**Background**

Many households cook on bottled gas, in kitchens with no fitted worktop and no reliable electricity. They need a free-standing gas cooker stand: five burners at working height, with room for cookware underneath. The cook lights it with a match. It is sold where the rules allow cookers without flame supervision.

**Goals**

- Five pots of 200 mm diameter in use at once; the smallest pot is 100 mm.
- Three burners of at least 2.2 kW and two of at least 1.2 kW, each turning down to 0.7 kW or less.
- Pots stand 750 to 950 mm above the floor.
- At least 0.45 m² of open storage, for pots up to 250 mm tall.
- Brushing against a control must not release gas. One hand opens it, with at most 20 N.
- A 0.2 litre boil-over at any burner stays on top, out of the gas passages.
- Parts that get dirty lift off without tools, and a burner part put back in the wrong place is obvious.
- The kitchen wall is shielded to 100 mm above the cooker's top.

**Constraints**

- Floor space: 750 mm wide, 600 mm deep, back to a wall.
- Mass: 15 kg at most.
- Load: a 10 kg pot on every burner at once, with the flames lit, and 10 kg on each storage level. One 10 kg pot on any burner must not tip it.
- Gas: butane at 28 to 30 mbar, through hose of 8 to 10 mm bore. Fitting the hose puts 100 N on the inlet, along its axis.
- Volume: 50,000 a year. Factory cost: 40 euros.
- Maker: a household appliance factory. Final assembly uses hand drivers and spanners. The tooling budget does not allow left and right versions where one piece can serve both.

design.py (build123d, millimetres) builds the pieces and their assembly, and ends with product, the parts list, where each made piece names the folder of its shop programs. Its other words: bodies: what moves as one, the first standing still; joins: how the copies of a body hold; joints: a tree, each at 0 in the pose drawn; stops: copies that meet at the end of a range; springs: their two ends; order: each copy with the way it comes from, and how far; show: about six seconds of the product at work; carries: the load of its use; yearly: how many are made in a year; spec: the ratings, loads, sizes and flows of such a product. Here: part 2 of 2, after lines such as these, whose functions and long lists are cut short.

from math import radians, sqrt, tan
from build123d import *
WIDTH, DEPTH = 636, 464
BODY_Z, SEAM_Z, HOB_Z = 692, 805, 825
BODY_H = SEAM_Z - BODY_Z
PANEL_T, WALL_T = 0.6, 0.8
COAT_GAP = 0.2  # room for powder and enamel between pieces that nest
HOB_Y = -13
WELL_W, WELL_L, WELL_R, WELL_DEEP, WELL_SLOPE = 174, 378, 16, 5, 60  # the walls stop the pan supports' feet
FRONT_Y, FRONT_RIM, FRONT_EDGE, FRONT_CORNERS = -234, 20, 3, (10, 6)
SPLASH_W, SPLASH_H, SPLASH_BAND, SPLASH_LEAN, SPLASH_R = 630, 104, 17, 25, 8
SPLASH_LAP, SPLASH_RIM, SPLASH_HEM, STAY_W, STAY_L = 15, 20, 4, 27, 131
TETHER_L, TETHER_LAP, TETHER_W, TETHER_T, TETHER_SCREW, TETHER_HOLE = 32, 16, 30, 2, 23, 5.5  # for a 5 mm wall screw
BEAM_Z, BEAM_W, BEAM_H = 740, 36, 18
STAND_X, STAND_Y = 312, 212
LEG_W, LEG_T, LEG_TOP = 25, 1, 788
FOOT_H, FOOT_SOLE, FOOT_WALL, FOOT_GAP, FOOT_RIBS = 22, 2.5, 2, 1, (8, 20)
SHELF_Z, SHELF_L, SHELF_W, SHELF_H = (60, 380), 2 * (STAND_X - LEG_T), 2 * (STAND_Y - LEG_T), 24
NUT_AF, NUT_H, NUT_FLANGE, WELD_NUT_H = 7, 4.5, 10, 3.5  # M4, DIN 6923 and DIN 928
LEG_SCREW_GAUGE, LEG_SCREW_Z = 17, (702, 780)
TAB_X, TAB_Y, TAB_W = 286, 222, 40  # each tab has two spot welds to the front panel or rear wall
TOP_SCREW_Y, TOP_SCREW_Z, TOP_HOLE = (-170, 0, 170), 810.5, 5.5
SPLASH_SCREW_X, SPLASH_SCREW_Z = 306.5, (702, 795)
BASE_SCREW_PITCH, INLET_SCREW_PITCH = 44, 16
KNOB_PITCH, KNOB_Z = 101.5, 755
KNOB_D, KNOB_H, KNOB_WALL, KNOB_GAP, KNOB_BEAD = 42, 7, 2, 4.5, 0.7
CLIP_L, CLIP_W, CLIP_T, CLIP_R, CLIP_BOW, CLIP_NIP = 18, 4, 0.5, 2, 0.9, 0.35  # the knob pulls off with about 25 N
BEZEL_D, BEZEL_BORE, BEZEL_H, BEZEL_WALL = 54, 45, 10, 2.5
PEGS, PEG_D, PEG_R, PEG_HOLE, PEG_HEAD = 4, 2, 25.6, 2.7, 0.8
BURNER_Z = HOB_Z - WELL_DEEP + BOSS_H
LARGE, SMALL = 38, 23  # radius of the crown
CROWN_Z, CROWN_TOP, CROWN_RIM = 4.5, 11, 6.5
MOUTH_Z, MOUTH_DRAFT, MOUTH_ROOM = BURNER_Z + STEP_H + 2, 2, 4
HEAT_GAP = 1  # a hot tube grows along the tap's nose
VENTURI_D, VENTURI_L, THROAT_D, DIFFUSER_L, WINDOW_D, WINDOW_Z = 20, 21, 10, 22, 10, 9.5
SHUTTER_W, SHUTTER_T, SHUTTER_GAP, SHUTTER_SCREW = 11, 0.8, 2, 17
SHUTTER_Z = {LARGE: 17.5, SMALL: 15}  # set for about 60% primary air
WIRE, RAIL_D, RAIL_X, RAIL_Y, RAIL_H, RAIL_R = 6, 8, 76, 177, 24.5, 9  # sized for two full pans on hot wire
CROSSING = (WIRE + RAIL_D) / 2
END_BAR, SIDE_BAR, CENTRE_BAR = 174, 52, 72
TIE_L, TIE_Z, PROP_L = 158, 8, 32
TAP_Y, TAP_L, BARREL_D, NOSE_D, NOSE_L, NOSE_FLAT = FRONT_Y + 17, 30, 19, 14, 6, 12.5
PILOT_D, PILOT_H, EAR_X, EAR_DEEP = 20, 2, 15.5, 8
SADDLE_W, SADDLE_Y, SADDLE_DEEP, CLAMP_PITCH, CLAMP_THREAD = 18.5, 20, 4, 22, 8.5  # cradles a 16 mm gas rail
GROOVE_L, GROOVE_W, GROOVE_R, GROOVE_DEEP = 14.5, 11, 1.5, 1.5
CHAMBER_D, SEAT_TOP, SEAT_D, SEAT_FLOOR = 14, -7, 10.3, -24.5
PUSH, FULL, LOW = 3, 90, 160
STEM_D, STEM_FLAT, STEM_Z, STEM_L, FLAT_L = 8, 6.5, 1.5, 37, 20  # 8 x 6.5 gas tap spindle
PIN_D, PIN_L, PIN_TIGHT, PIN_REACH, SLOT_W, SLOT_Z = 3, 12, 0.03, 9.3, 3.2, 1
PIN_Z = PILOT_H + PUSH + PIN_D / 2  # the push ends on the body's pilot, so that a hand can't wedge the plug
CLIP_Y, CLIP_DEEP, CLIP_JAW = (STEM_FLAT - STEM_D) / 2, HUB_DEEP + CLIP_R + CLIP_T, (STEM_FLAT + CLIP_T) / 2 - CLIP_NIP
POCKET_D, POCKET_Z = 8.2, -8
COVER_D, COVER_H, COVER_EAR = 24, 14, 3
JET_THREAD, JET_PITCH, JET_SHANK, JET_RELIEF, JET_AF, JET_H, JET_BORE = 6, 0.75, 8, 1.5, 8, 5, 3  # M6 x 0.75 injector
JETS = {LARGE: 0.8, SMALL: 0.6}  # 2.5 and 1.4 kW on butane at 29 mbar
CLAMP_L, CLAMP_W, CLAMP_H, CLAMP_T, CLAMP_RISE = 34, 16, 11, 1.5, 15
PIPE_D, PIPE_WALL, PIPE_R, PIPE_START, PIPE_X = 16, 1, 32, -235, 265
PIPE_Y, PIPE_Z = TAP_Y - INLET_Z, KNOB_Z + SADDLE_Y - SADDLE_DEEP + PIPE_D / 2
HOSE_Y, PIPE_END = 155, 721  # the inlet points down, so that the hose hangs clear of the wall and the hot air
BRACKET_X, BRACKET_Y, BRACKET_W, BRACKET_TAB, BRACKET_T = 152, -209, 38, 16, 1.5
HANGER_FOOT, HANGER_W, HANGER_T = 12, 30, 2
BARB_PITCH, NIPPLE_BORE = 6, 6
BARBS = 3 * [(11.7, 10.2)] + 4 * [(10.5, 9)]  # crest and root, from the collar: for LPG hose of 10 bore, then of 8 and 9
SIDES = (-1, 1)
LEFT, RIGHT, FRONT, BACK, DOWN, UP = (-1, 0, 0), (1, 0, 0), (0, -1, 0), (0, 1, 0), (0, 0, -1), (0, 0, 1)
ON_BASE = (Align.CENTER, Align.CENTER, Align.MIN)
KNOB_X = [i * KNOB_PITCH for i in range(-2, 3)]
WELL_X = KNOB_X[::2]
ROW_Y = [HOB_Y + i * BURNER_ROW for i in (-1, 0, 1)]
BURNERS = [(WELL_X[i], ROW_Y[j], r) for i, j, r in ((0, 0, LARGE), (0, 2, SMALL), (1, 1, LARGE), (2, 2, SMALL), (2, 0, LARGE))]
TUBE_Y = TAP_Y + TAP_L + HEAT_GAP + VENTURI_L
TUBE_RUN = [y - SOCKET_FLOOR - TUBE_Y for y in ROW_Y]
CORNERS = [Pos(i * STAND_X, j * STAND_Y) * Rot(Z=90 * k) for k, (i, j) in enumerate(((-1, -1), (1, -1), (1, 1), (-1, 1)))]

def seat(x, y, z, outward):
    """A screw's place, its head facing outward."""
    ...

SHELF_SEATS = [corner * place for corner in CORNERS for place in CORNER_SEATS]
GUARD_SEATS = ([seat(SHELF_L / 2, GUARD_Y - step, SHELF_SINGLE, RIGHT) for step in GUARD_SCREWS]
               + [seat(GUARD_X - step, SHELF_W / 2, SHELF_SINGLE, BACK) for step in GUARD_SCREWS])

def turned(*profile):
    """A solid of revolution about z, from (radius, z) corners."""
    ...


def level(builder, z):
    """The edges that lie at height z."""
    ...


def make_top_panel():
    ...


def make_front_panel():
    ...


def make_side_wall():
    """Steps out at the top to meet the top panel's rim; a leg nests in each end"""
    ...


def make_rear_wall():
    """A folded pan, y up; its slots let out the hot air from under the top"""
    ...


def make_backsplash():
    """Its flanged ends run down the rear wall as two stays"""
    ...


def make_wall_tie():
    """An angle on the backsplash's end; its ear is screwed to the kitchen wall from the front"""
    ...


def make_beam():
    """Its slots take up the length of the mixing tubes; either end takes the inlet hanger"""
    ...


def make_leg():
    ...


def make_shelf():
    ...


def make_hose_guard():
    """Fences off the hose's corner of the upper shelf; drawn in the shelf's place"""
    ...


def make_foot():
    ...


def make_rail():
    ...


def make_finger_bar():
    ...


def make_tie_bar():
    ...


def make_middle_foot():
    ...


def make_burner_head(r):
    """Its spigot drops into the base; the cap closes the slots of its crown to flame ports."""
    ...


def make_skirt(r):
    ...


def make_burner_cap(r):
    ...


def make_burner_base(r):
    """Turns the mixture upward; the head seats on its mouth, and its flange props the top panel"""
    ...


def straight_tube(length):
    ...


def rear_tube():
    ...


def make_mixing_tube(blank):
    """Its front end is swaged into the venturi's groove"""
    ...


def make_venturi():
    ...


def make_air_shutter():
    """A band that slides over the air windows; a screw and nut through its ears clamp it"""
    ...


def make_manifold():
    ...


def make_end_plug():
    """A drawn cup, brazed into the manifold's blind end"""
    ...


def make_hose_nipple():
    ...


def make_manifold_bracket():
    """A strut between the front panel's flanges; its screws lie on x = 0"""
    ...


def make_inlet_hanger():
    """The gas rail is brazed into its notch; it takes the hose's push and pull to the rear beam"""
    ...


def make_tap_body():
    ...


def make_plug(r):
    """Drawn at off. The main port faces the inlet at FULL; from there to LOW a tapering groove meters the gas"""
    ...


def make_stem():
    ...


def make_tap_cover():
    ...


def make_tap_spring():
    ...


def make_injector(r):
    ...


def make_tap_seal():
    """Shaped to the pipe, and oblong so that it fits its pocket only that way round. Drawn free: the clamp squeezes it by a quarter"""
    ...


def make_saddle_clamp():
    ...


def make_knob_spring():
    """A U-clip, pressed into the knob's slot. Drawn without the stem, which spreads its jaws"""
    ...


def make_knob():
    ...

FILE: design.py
def bezel_form(inset):
    base, top = BEZEL_D / 2 - inset, BEZEL_BORE / 2 + BEZEL_WALL - inset
    return turned((0, 0), (base, 0), (base - 0.2, 3), (top, BEZEL_H), (0, BEZEL_H))

def bezel_moulding(peg_length):
    with BuildPart() as bezel:
        add(bezel_form(0) - bezel_form(BEZEL_WALL))
        fillet(level(bezel, BEZEL_H).sort_by(SortBy.RADIUS)[-1], 1)
        with Locations((0, 0, -peg_length)), PolarLocations(PEG_R, PEGS):
            Cylinder(PEG_D / 2, peg_length, align=ON_BASE)
    return bezel.part


def make_bezel():
    with BuildPart() as bezel:
        add(bezel_moulding(PANEL_T))
        with Locations((0, 0, -PANEL_T - PEG_HEAD)), PolarLocations(PEG_R, PEGS):  # heat-staked heads
            Cylinder(PEG_D, PEG_HEAD, align=ON_BASE)
    return bezel.part


def make_screw(d, length, head_d, head_h, point=0.5):
    tip = d / 2 - 0.42 * point
    with BuildPart() as screw:
        add(turned((0, -length), (tip, -length), (d / 2, point - length), (d / 2, 0), (head_d / 2, 0), (head_d / 2, head_h), (0, head_h)))
        fillet(level(screw, head_h), 0.55 * head_h)
        with BuildSketch(Plane.XY.offset(head_h)):
            Rectangle(d, d / 4)
            Rectangle(d / 4, d)
        extrude(amount=-0.6 * head_h, mode=Mode.SUBTRACT)
    return screw.part


def make_nut():
    with BuildPart() as nut:
        with BuildSketch():
            RegularPolygon(NUT_AF / 2, 6, major_radius=False)
        extrude(amount=NUT_H)
        Cylinder(NUT_FLANGE / 2, 1, align=ON_BASE)
        Hole(4 / 2)
    return nut.part


def make_weld_nut():
    with BuildPart() as nut:
        Box(NUT_AF, NUT_AF, WELD_NUT_H, align=ON_BASE)
        Hole(4 / 2)
    return nut.part


FACING = Rot(X=90)
TAPS = [Pos(x, TAP_Y, KNOB_Z) * FACING for x in KNOB_X]
KNOBS = [Pos(x, FRONT_Y - KNOB_GAP, KNOB_Z) * FACING for x in KNOB_X]
MIXERS = [tap * Pos(Z=-TAP_L - HEAT_GAP) * Rot(Y=180) for tap in TAPS]
SHUTTERS = [mixer * Pos(Z=SHUTTER_Z[r]) * Rot(Z=-90) for mixer, (_, _, r) in zip(MIXERS, BURNERS)]
HEADS = {size: [Pos(x, y) for x, y, r in BURNERS if r == size] for size in JETS}
TAPS_OF = {size: [tap for tap, (_, _, r) in zip(TAPS, BURNERS) if r == size] for size in JETS}
NOSE = Pos(Z=-TAP_L - NOSE_L) * Rot(Y=180)
WELLS = [Pos(x, HOB_Y, HOB_Z - WELL_DEEP) for x in WELL_X]
BAR_Z = RAIL_H + CROSSING
FINGERS = [well * Rot(Z=turn) * place for well, x in zip(WELLS, WELL_X) for turn in (0, 180)
           for place in (Pos(0, -END_BAR, BAR_Z), Pos(0, SIDE_BAR if x else -CENTRE_BAR, BAR_Z))]
TIES = [well * Pos(0, s * (RAIL_Y + CROSSING), TIE_Z) for well in WELLS for s in SIDES] + [well * Pos(Z=BAR_Z) for well in WELLS[::2]]
FLANGES = ((BODY_Z, DOWN), (SEAM_Z, UP))
SEATS = {
    "Shelf screw": [Pos(Z=z) * place for z in SHELF_Z for place in SHELF_SEATS],
    "Guard screw": [Pos(Z=SHELF_Z[1]) * place for place in GUARD_SEATS],
    "Leg bolt": [seat(i * (STAND_X + WALL_T), j * (STAND_Y - LEG_SCREW_GAUGE), z, (i, 0, 0)) for i in SIDES for j in SIDES for z in LEG_SCREW_Z],
    "Leg screw": [seat(i * (STAND_X - LEG_SCREW_GAUGE), j * (STAND_Y - LEG_T), z, (0, -j, 0)) for i in SIDES for j in SIDES for z in LEG_SCREW_Z],
    "Bracket screw": [seat(i * BRACKET_X, -TAB_Y, z, way) for i in SIDES for z, way in FLANGES],
    "Inlet screw": [seat(PIPE_X + i * INLET_SCREW_PITCH / 2, ROW_Y[2], BEAM_Z - WALL_T, DOWN) for i in SIDES],
    "Top screw": [seat(i * WIDTH / 2, y, TOP_SCREW_Z, (i, 0, 0)) for i in SIDES for y in TOP_SCREW_Y],
    "Backsplash screw": [seat(i * SPLASH_SCREW_X, DEPTH / 2 + WALL_T, z, BACK) for i in SIDES for z in SPLASH_SCREW_Z],
    "Base screw": [seat(x + i * BASE_SCREW_PITCH / 2, y, BEAM_Z - WALL_T, DOWN) for x, y, _ in BURNERS for i in SIDES],
    "Clamp screw, thread lock": [seat(x, PIPE_Y + j * CLAMP_PITCH / 2, PIPE_Z + CLAMP_RISE, UP) for x in KNOB_X for j in SIDES],
    "Cover screw": [tap * Pos(i * EAR_X, 0, COVER_EAR) for tap in TAPS for i in SIDES],
    "Shutter screw": [shutter * seat(SHUTTER_GAP / 2 + SHUTTER_T, -SHUTTER_SCREW, 0, RIGHT) for shutter in SHUTTERS],
}


def behind(screw, grip):
    return [place * Pos(Z=-grip) * Rot(X=180) for place in SEATS[screw]]


SEATS |= {
    "Shelf nut": behind("Shelf screw", LEG_T + PANEL_T),
    "Guard nut": behind("Guard screw", 2 * PANEL_T),
    "Leg nut": behind("Leg bolt", WALL_T + LEG_T),
    "Shutter nut": behind("Shutter screw", SHUTTER_GAP + 2 * SHUTTER_T),
    "Wall nut": behind("Leg screw", LEG_T + WALL_T) + behind("Top screw", PANEL_T + COAT_GAP + WALL_T),
    "Backsplash nut": behind("Backsplash screw", WALL_T + PANEL_T),
}

if __name__ == "__main__":
    m4, tapping, nut, weld_nut = make_screw(4, 8, 8, 3.1), make_screw(3.5, 9.5, 6.6, 2.9, 2.8), make_nut(), make_weld_nut()

    def at(places, piece):
        return [place * piece for place in places]

    assembly = Compound(children=[
        Pos(Z=HOB_Z) * make_top_panel(),  # Top panel-1
        Pos(0, FRONT_Y, KNOB_Z) * FACING * make_front_panel(),  # Front panel-1
        Pos(0, DEPTH / 2, BODY_Z + BODY_H / 2) * FACING * make_rear_wall(),  # Rear wall-1
        Pos(0, DEPTH / 2, HOB_Z) * make_backsplash(),  # Backsplash-1
        *at([Pos(s * SPLASH_W / 2, DEPTH / 2 + SPLASH_RIM, SPLASH_SCREW_Z[1]) * Rot(Y=turn) for s, turn in zip(SIDES, (180, 0))], make_wall_tie()),  # Wall tie
        *at([Rot(Z=turn) * Pos(STAND_X, 0, BODY_Z) for turn in (180, 0)], make_side_wall()),  # Side wall
        *at([Pos(0, y, BEAM_Z) * Rot(X=180) for y in ROW_Y], make_beam()),  # Beam
        *at(CORNERS, Pos(Z=FOOT_SOLE) * make_leg()),  # Leg
        *at(CORNERS, make_foot()),  # Foot
        *at([Pos(Z=z) for z in SHELF_Z], make_shelf()),  # Shelf
        Pos(Z=SHELF_Z[1]) * make_hose_guard(),  # Hose guard-1
        *at([well * Pos(X=s * RAIL_X) for well in WELLS for s in SIDES], make_rail()),  # Rail
        *at(FINGERS, make_finger_bar()),  # Finger bar
        *at(TIES, make_tie_bar()),  # Tie bar
        *at([WELLS[1] * Pos(X=s * (RAIL_X - CROSSING)) for s in SIDES], make_middle_foot()),  # Middle foot
        *at(HEADS[LARGE], Pos(Z=MOUTH_Z) * make_burner_head(LARGE)),  # Large burner head

        *at(HEADS[SMALL], Pos(Z=MOUTH_Z) * make_burner_head(SMALL)),  # Small burner head
        *at(HEADS[LARGE], Pos(Z=BURNER_Z) * make_skirt(LARGE)),  # Large skirt
        *at(HEADS[SMALL], Pos(Z=BURNER_Z) * make_skirt(SMALL)),  # Small skirt
        *at(HEADS[LARGE], Pos(Z=MOUTH_Z + CROWN_TOP) * make_burner_cap(LARGE)),  # Large burner cap
        *at(HEADS[SMALL], Pos(Z=MOUTH_Z + CROWN_TOP) * make_burner_cap(SMALL)),  # Small burner cap
        *at(HEADS[LARGE], Pos(Z=KNOB_Z) * make_burner_base(LARGE)),  # Burner base
        *at(HEADS[SMALL], Pos(Z=KNOB_Z) * make_burner_base(SMALL)),  # Small burner base
        *at([Pos(x, TUBE_Y, KNOB_Z) for x in KNOB_X[::4]], make_mixing_tube(straight_tube(TUBE_RUN[0]))),  # Front mixing tube
        Pos(0, TUBE_Y, KNOB_Z) * make_mixing_tube(straight_tube(TUBE_RUN[1])),  # Centre mixing tube-1
        *at([Pos(s * KNOB_PITCH, TUBE_Y, KNOB_Z) * Rot(Y=turn) for s, turn in zip(SIDES, (180, 0))], make_mixing_tube(rear_tube())),  # Rear mixing tube
        *at(MIXERS, make_venturi()),  # Venturi
        *at(SHUTTERS, make_air_shutter()),  # Air shutter
        Pos(0, PIPE_Y, PIPE_Z) * make_manifold(),  # Manifold-1
        seat(PIPE_START + 7, PIPE_Y, PIPE_Z, LEFT) * make_end_plug(),  # End plug-1
        seat(PIPE_X, HOSE_Y, PIPE_END, DOWN) * make_hose_nipple(),  # Hose nipple-1
        *at([Pos(s * BRACKET_X, BRACKET_Y, BODY_Z + BODY_H / 2) for s in SIDES], make_manifold_bracket()),  # Manifold bracket
        Pos(PIPE_X, ROW_Y[2] - HANGER_FOOT, PIPE_Z) * make_inlet_hanger(),  # Inlet hanger-1
        *at(TAPS, make_tap_body()),  # Tap body
        *at(TAPS_OF[LARGE], make_plug(LARGE)),  # Taper plug
        *at(TAPS_OF[SMALL], make_plug(SMALL)),  # Small taper plug
        *at(TAPS, Pos(Z=POCKET_Z) * make_tap_spring()),  # Tap spring
        *at(TAPS, Pos(Z=STEM_Z) * make_stem()),  # Stem
        *at(TAPS, seat(0, PIN_REACH, PIN_Z, FRONT) * Cylinder(PIN_D / 2, PIN_L, align=ON_BASE)),  # Cross pin
        *at(TAPS, make_tap_cover()),  # Tap cover
        *at(TAPS_OF[LARGE], NOSE * make_injector(LARGE)),  # Large injector
        *at(TAPS_OF[SMALL], NOSE * make_injector(SMALL)),  # Small injector
        *at([Pos(x, PIPE_Y, PIPE_Z - PIPE_D / 2 - GROOVE_DEEP) for x in KNOB_X], make_tap_seal()),  # Tap seal
        *at([Pos(x, PIPE_Y, PIPE_Z + CLAMP_RISE) * Rot(X=180) for x in KNOB_X], make_saddle_clamp()),  # Saddle clamp
        *at(KNOBS, make_knob()),  # Knob
        *at(KNOBS, Pos(0, CLIP_Y, CLIP_DEEP - CLIP_L) * make_knob_spring()),  # Knob spring
        *at([Pos(x, FRONT_Y, KNOB_Z) * FACING for x in KNOB_X], make_bezel()),  # Bezel
        *at(SEATS["Shelf screw"], m4),  # Shelf screw
        *at(SEATS["Shelf nut"], nut),  # Shelf nut
        *at(SEATS["Guard screw"], m4),  # Guard screw
        *at(SEATS["Guard nut"], nut),  # Guard nut
        *at(SEATS["Leg bolt"], m4),  # Leg bolt
        *at(SEATS["Leg nut"], nut),  # Leg nut
        *at(SEATS["Backsplash screw"], m4),  # Backsplash screw
        *at(SEATS["Backsplash nut"], weld_nut),  # Backsplash nut
        *at(SEATS["Leg screw"], m4),  # Leg screw
        *at(SEATS["Top screw"], m4),  # Top screw

        *at(SEATS["Wall nut"], weld_nut),  # Wall nut
        *at(SEATS["Bracket screw"], tapping),  # Bracket screw
        *at(SEATS["Inlet screw"], tapping),  # Inlet screw
        *at(SEATS["Shutter screw"], m4),  # Shutter screw
        *at(SEATS["Shutter nut"], nut),  # Shutter nut
        *at(SEATS["Base screw"], m4),  # Base screw
        *at(SEATS["Clamp screw, thread lock"], make_screw(4, 25, 8, 3.1)),  # Clamp screw, thread lock
        *at(SEATS["Cover screw"], make_screw(3, 8, 5.6, 2.4)),  # Cover screw
    ])


def named(piece, numbers):
    return [f"{piece}-{n}" for n in (range(1, numbers + 1) if isinstance(numbers, int) else numbers)]


def put(copies, way, travel):
    return {"put": [copies] if isinstance(copies, str) else copies, "from": way, "travel": travel}


def group(name, first, *steps):
    return {"group": name, "steps": [{"put": [first] if isinstance(first, str) else first}, *steps]}


def fasten(piece, where=lambda at: True, travel=11):
    """Steps that drive these screws or nuts, one step for each direction."""
    ways = {}
    for n, place in enumerate(SEATS[piece], 1):
        if where(place.position):
            ways.setdefault(tuple(round(v) for v in Plane(place).z_dir), []).append(n)
    return [put(named(piece, numbers), way, travel) for way, numbers in ways.items()]


def made(material, finish, *names, **more):
    return {name: {"folder": name.lower().replace(" ", "_"), "material": material, "finish": finish, **more} for name in names}


def bought(size, *names):
    return {name: {"bought": size} for name in names}


def nuts(kind, height, grams, finish, *names):
    thread = {"male": False, "d": 4, "pitch": 0.7, "from": [0, 0, 0], "to": [0, 0, height]}
    return {name: {"bought": kind, "material": "cold-heading steel C10C", "finish": finish, "grams": grams, "threads": [thread]} for name in names}


def jet_thread(male, start, end):
    return [{"male": male, "d": JET_THREAD, "pitch": JET_PITCH, "from": [0, 0, start], "to": [0, 0, end]}]


WHITE = "#dde2f0 paint"
SIZED = ["Large {}-1", "Small {}-1", "Large {}-2", "Small {}-2", "Large {}-3"]
PLUGS = ["Taper plug-1", "Small taper plug-1", "Taper plug-2", "Small taper plug-2", "Taper plug-3"]
BASES = ["Burner base-1", "Small burner base-1", "Burner base-2", "Small burner base-2", "Burner base-3"]
TUBES = ["Front mixing tube-1", "Rear mixing tube-1", "Centre mixing tube-1", "Rear mixing tube-2", "Front mixing tube-2"]
bodies, joints, stops, springs, flows, taps, burners, supports = {"frame": []}, [], [], [], [], [], [], []
joins = [[f"Foot-{n}", f"Leg-{n}", "press"] for n in range(1, 5)]  # only the ribs grip
joins += [[copy, "Manifold-1", "solder"] for copy in ("End plug-1", "Hose nipple-1", "Inlet hanger-1", *named("Manifold bracket", 2))]  # silver brazed
joins += [[copy, wall, "weld"] for copy in ("Front panel-1", "Rear wall-1", *named("Beam", 3)) for wall in named("Side wall", 2)]  # spot welds, two a tab
joins += [[f"Wall nut-{n}", f"Side wall-{1 + (place.position.X > 0)}", "weld"] for n, place in enumerate(SEATS["Wall nut"], 1)]  # projection welds
joins += [[copy, "Rear wall-1", "weld"] for copy in named("Backsplash nut", 4)]
joins += [[copy, "Backsplash-1", "weld"] for copy in named("Wall tie", 2)]  # spot welds, two a tie

for n, (x, sized, plug, base, tube, (*burner, r)) in enumerate(zip(KNOB_X, SIZED, PLUGS, BASES, TUBES, BURNERS), 1):
    def on_axis(z):
        return [x, TAP_Y - z, KNOB_Z]

    head, pin, cover, clip = sized.format("burner head"), f"Cross pin-{n}", f"Tap cover-{n}", f"Knob spring-{n}"
    bodies |= {f"plug {n}": [plug, f"Tap spring-{n}"], f"knob {n}": [f"Stem-{n}", pin, f"Knob-{n}", clip]}
    joins += [[pin, f"Stem-{n}", "press"], [clip, f"Knob-{n}", "press"], [clip, f"Stem-{n}", "clamp"], [f"Bezel-{n}", "Front panel-1", "stake"],
              [tube, f"Venturi-{n}", "crimp"], [tube, base, "press"],
              [f"Air shutter-{n}", f"Venturi-{n}", "clamp"],  # with its screw slack, a fitter slides it from open to shut
              [head, base, "rests"], [sized.format("skirt"), "Top panel-1", "rests"], [sized.format("burner cap"), head, "rests"]]
    # Only leaving off needs the push; after that the knob may be let go, and rides 0.5 further out on the track
    joints += [{"name": f"turn {n}", "type": "hinge", "on": "frame", "moves": f"plug {n}", "at": on_axis(0), "axis": FRONT,
                "range": [0, LOW], "after": {f"push {n}": PUSH}, "holds_by": [plug, f"Tap body-{n}"]},
               {"name": f"push {n}", "type": "slide", "on": f"plug {n}", "moves": f"knob {n}", "at": on_axis(0), "axis": BACK, "range": [0, PUSH]}]
    stops += [{"joint": f"turn {n}", "at": end, "between": [pin, cover]} for end in (0, LOW)]
    stops += [{"joint": f"push {n}", "at": end, "between": [pin, other]} for end, other in ((0, cover), (PUSH, f"Tap body-{n}"))]
    springs += [{"copy": f"Tap spring-{n}", "from": [f"plug {n}", on_axis(POCKET_Z)], "to": [f"knob {n}", on_axis(STEM_Z)]}]
    flows += [{"of": "gas", "bar": 0.03, "in": [PIPE_X, HOSE_Y, PIPE_END - len(BARBS) * BARB_PITCH], "out": [*burner, MOUTH_Z + CROWN_Z],
               "open": {f"push {n}": PUSH, f"turn {n}": FULL}, "shut": {f"turn {n}": 0}, "bore": JETS[r]}]
    taps += [group(f"stem {n}", f"Stem-{n}", put(pin, UP, 15)),
             group(f"tap {n}", f"Tap body-{n}", *(put(copy, FRONT, 45) for copy in (plug, f"Tap spring-{n}", f"@stem {n}", cover)),  # the cone is greased to EN 377
                   *fasten("Cover screw", lambda at: abs(at.X - x) < COVER_D), put(sized.format("injector"), BACK, 10), put(f"Tap seal-{n}", UP, 10))]
    taps += [group(f"sprung knob {n}", f"Knob-{n}", put(clip, BACK, 22))]
    burners += [group(f"burner {n}", f"Venturi-{n}", put(tube, BACK, 30), put(base, BACK, 20), put(f"Air shutter-{n}", FRONT, 30),  # in a jig
                      *(step for piece in ("Shutter screw", "Shutter nut") for step in fasten(piece, lambda at: abs(at.X - x) < VENTURI_D))),
                {"put": [f"@burner {n}"], "path": [[0, 12, 0], [0, 0, 120]]}]

for i in range(3):  # the wires are resistance-welded where they cross
    rails, bars = named("Rail", (2 * i + 1, 2 * i + 2)), named("Finger bar", range(4 * i + 1, 4 * i + 5))
    ties = named("Tie bar", (2 * i + 1, 2 * i + 2))
    feet = list(zip(named("Middle foot", 2), rails, (RIGHT, LEFT))) if i == 1 else []
    bars += [] if feet else [f"Tie bar-{7 + i // 2}"]
    joins += [[wire, rail, "weld"] for wire in bars + ties for rail in rails] + [[foot, rail, "weld"] for foot, rail, _ in feet]
    joins += [[rail, "Top panel-1", "rests"] for rail in rails]
    supports += [group(f"pan support {i + 1}", rails, put(ties[0], FRONT, 10), put(ties[1], BACK, 10), put(bars, UP, 10),
                       *(put(foot, way, 10) for foot, _, way in feet)),
                 put(f"@pan support {i + 1}", UP, 130)]

product = {
    "name": "Five-burner gas stove on a shelved stand",
    "yearly": 50000,
    "pieces": {
        **made("steel DC01", WHITE, "Top panel"),
        **made("steel DC01", WHITE, "Front panel", "Rear wall", "Backsplash", "Side wall", "Beam", "Shelf", "Hose guard"),
        **made("mild steel S235", WHITE, "Leg", "Wall tie"),
        **made("galvanised steel DX51D", "zinc steel", "Air shutter", "Saddle clamp"),
        **made("mild steel S235", "black paint", "Rail", "Finger bar", "Tie bar", "Middle foot"),  # vitreous enamel
        **made("steel DC01", "black paint", "Large burner cap", "Small burner cap"),  # vitreous enamel on DC01EK
        **made("stainless steel 430", "stainless steel", "Large skirt", "Small skirt"),
        **made("aluminium A380", "aluminium", "Large burner head", "Small burner head", "Burner base", "Small burner base", "Venturi"),
        **made("aluminium 3003-H14", "aluminium", "Front mixing tube", "Centre mixing tube", "Rear mixing tube", set=True),
        **made("mild steel S235", "zinc steel", "Manifold"),
        **made("steel DC01", "zinc steel", "End plug", "Manifold bracket", "Inlet hanger"),
        **made("brass CW617N", "brass", "Tap body", threads=jet_thread(False, -TAP_L - NOSE_L, SEAT_FLOOR - 1)),
        **made("brass C360", "brass", "Large injector", "Small injector", threads=jet_thread(True, -JET_RELIEF, -JET_SHANK)),
        **made("brass C360", "brass", "Taper plug", "Small taper plug", "Stem"),
        **made("brass C360", "zinc", "Hose nipple"),
        **made("zinc", "zinc", "Tap cover"),
        **made("stainless steel 304", "stainless steel", "Tap spring"),  # spring-hard wire
        **made("stainless spring steel 301", "stainless steel", "Knob spring", flexible=True),
        **made("rubber NBR", "black rubber", "Tap seal"),
        **made("PA6", "#8c8c8a plastic", "Knob"),
        **made("PA6", "#b4b7be plastic", "Bezel", set=True),
        **made("TPE", "black plastic", "Foot"),
        "Cross pin": {"bought": "hardened dowel pin ISO 8734 3 m6 x 12", "material": "bearing steel 100Cr6", "finish": "steel", "grams": 0.7},
        **bought("ISO7045 M4x8", "Shelf screw", "Guard screw", "Leg bolt", "Leg screw", "Top screw", "Backsplash screw", "Base screw", "Shutter screw"),
        **bought("ISO7045 M4x25", "Clamp screw, thread lock"),  # 0.5 N m
        **bought("ISO7045 M3x8", "Cover screw"),
        **bought("TAPPING 3.5x9.5", "Bracket screw", "Inlet screw"),
        **nuts("serrated flange nut DIN 6923 M4", NUT_H, 1.4, "zinc steel", "Shelf nut", "Guard nut", "Leg nut", "Shutter nut"),
        **nuts("square weld nut DIN 928 M4", WELD_NUT_H, 1, "steel", "Wall nut", "Backsplash nut"),
    },
    "bodies": bodies, "joins": joins, "joints": joints, "stops": stops, "springs": springs,
    "order": [
        *taps,
        group("gas rail", "Manifold-1", put("Manifold bracket-2", LEFT, 410), put("Manifold bracket-1", LEFT, 110),
              put("End plug-1", LEFT, 10), put("Inlet hanger-1", DOWN, 12), put("Hose nipple-1", DOWN, 12),
              *(put(f"@tap {n}", DOWN, 20) for n in range(1, 6)),
              put(named("Saddle clamp", 5), UP, 20), *fasten("Clamp screw, thread lock", travel=32)),
        *(group(f"side {n}", f"Side wall-{n}", *fasten("Wall nut", lambda at: s * at.X > 0)) for n, s in enumerate(SIDES, 1)),
        group("rear", "Rear wall-1", *fasten("Backsplash nut", travel=25)),
        {"put": named("Beam", 3)}, put("@side 1", LEFT, 60), put("@side 2", RIGHT, 60),  # welded in a jig, then coated
        put("Front panel-1", FRONT, 30), put("@rear", BACK, 30),
        put(named("Bezel", 5), FRONT, 15),
        {"put": ["@gas rail"], "path": [[0, 42, 0], [0, 0, 130]]}, *fasten("Bracket screw"), *fasten("Inlet screw"),
        *burners, *fasten("Base screw"),
        put("Top panel-1", UP, 145), *fasten("Top screw"), *(put(f"@sprung knob {n}", FRONT, 30) for n in range(1, 6)),
        put(named("Leg", 4), DOWN, 110), *fasten("Leg screw"), *fasten("Leg bolt"), *fasten("Leg nut"),
        put("Shelf-2", DOWN, 420), put("Shelf-1", DOWN, 100), *fasten("Shelf screw"),
        *({"put": step["put"], "path": [[40 * v for v in step["from"]], [0, 0, 60], [0, -DEPTH, 0] if step["from"][0] else [WIDTH, 0, 0]]} for step in fasten("Shelf nut")),
        {"put": ["Hose guard-1"], "path": [[0, 0, 30], [-35, 0, 0], [0, -DEPTH, 0]]}, *fasten("Guard screw"),
        *({"put": step["put"], "path": [[40 * v for v in step["from"]], [0, 0, 60], [0, -DEPTH, 0]]} for step in fasten("Guard nut")),
        group("backsplash", "Backsplash-1", put("Wall tie-1", LEFT, 10), put("Wall tie-2", RIGHT, 10)),  # welded, then coated
        put(named("Foot", 4), DOWN, 25), put("@backsplash", BACK, 25), *fasten("Backsplash screw", travel=30),
        *(put([sized.format(piece) for sized in SIZED], UP, 30) for piece in ("skirt", "burner head", "burner cap")),
        *supports,
    ],
    "show": [
        {"move": {f"push {n}": PUSH for n in range(1, 6)}, "seconds": 0.6},
        {"move": {f"turn {n}": FULL for n in (1, 3, 5)}, "seconds": 1.2},
        {"move": {f"turn {n}": FULL for n in (2, 4)}, "seconds": 1},
        {"move": {f"turn {n}": LOW for n in range(1, 6)}, "seconds": 1.2},
        {"move": {f"turn {n}": 0 for n in range(1, 6)}, "seconds": 1.5},
        {"move": {f"push {n}": 0 for n in range(1, 6)}, "seconds": 0.5},
    ],
    "carries": [{"on": named("Finger bar", pair), "newtons": 100} for pair in ((1, 4), (2, 3), (6, 8), (9, 12), (10, 11))]
               + [{"on": [shelf], "newtons": 100} for shelf in named("Shelf", 2)],
    "spec": {"size": [SPLASH_W + 2 * TETHER_L, None, None], "grams": 14000, "flows": flows,
             "hot": {sized.format(piece): degrees for piece, degrees in (("burner cap", 400), ("burner head", 250)) for sized in SIZED}
             | dict.fromkeys(BASES, 120)},
}
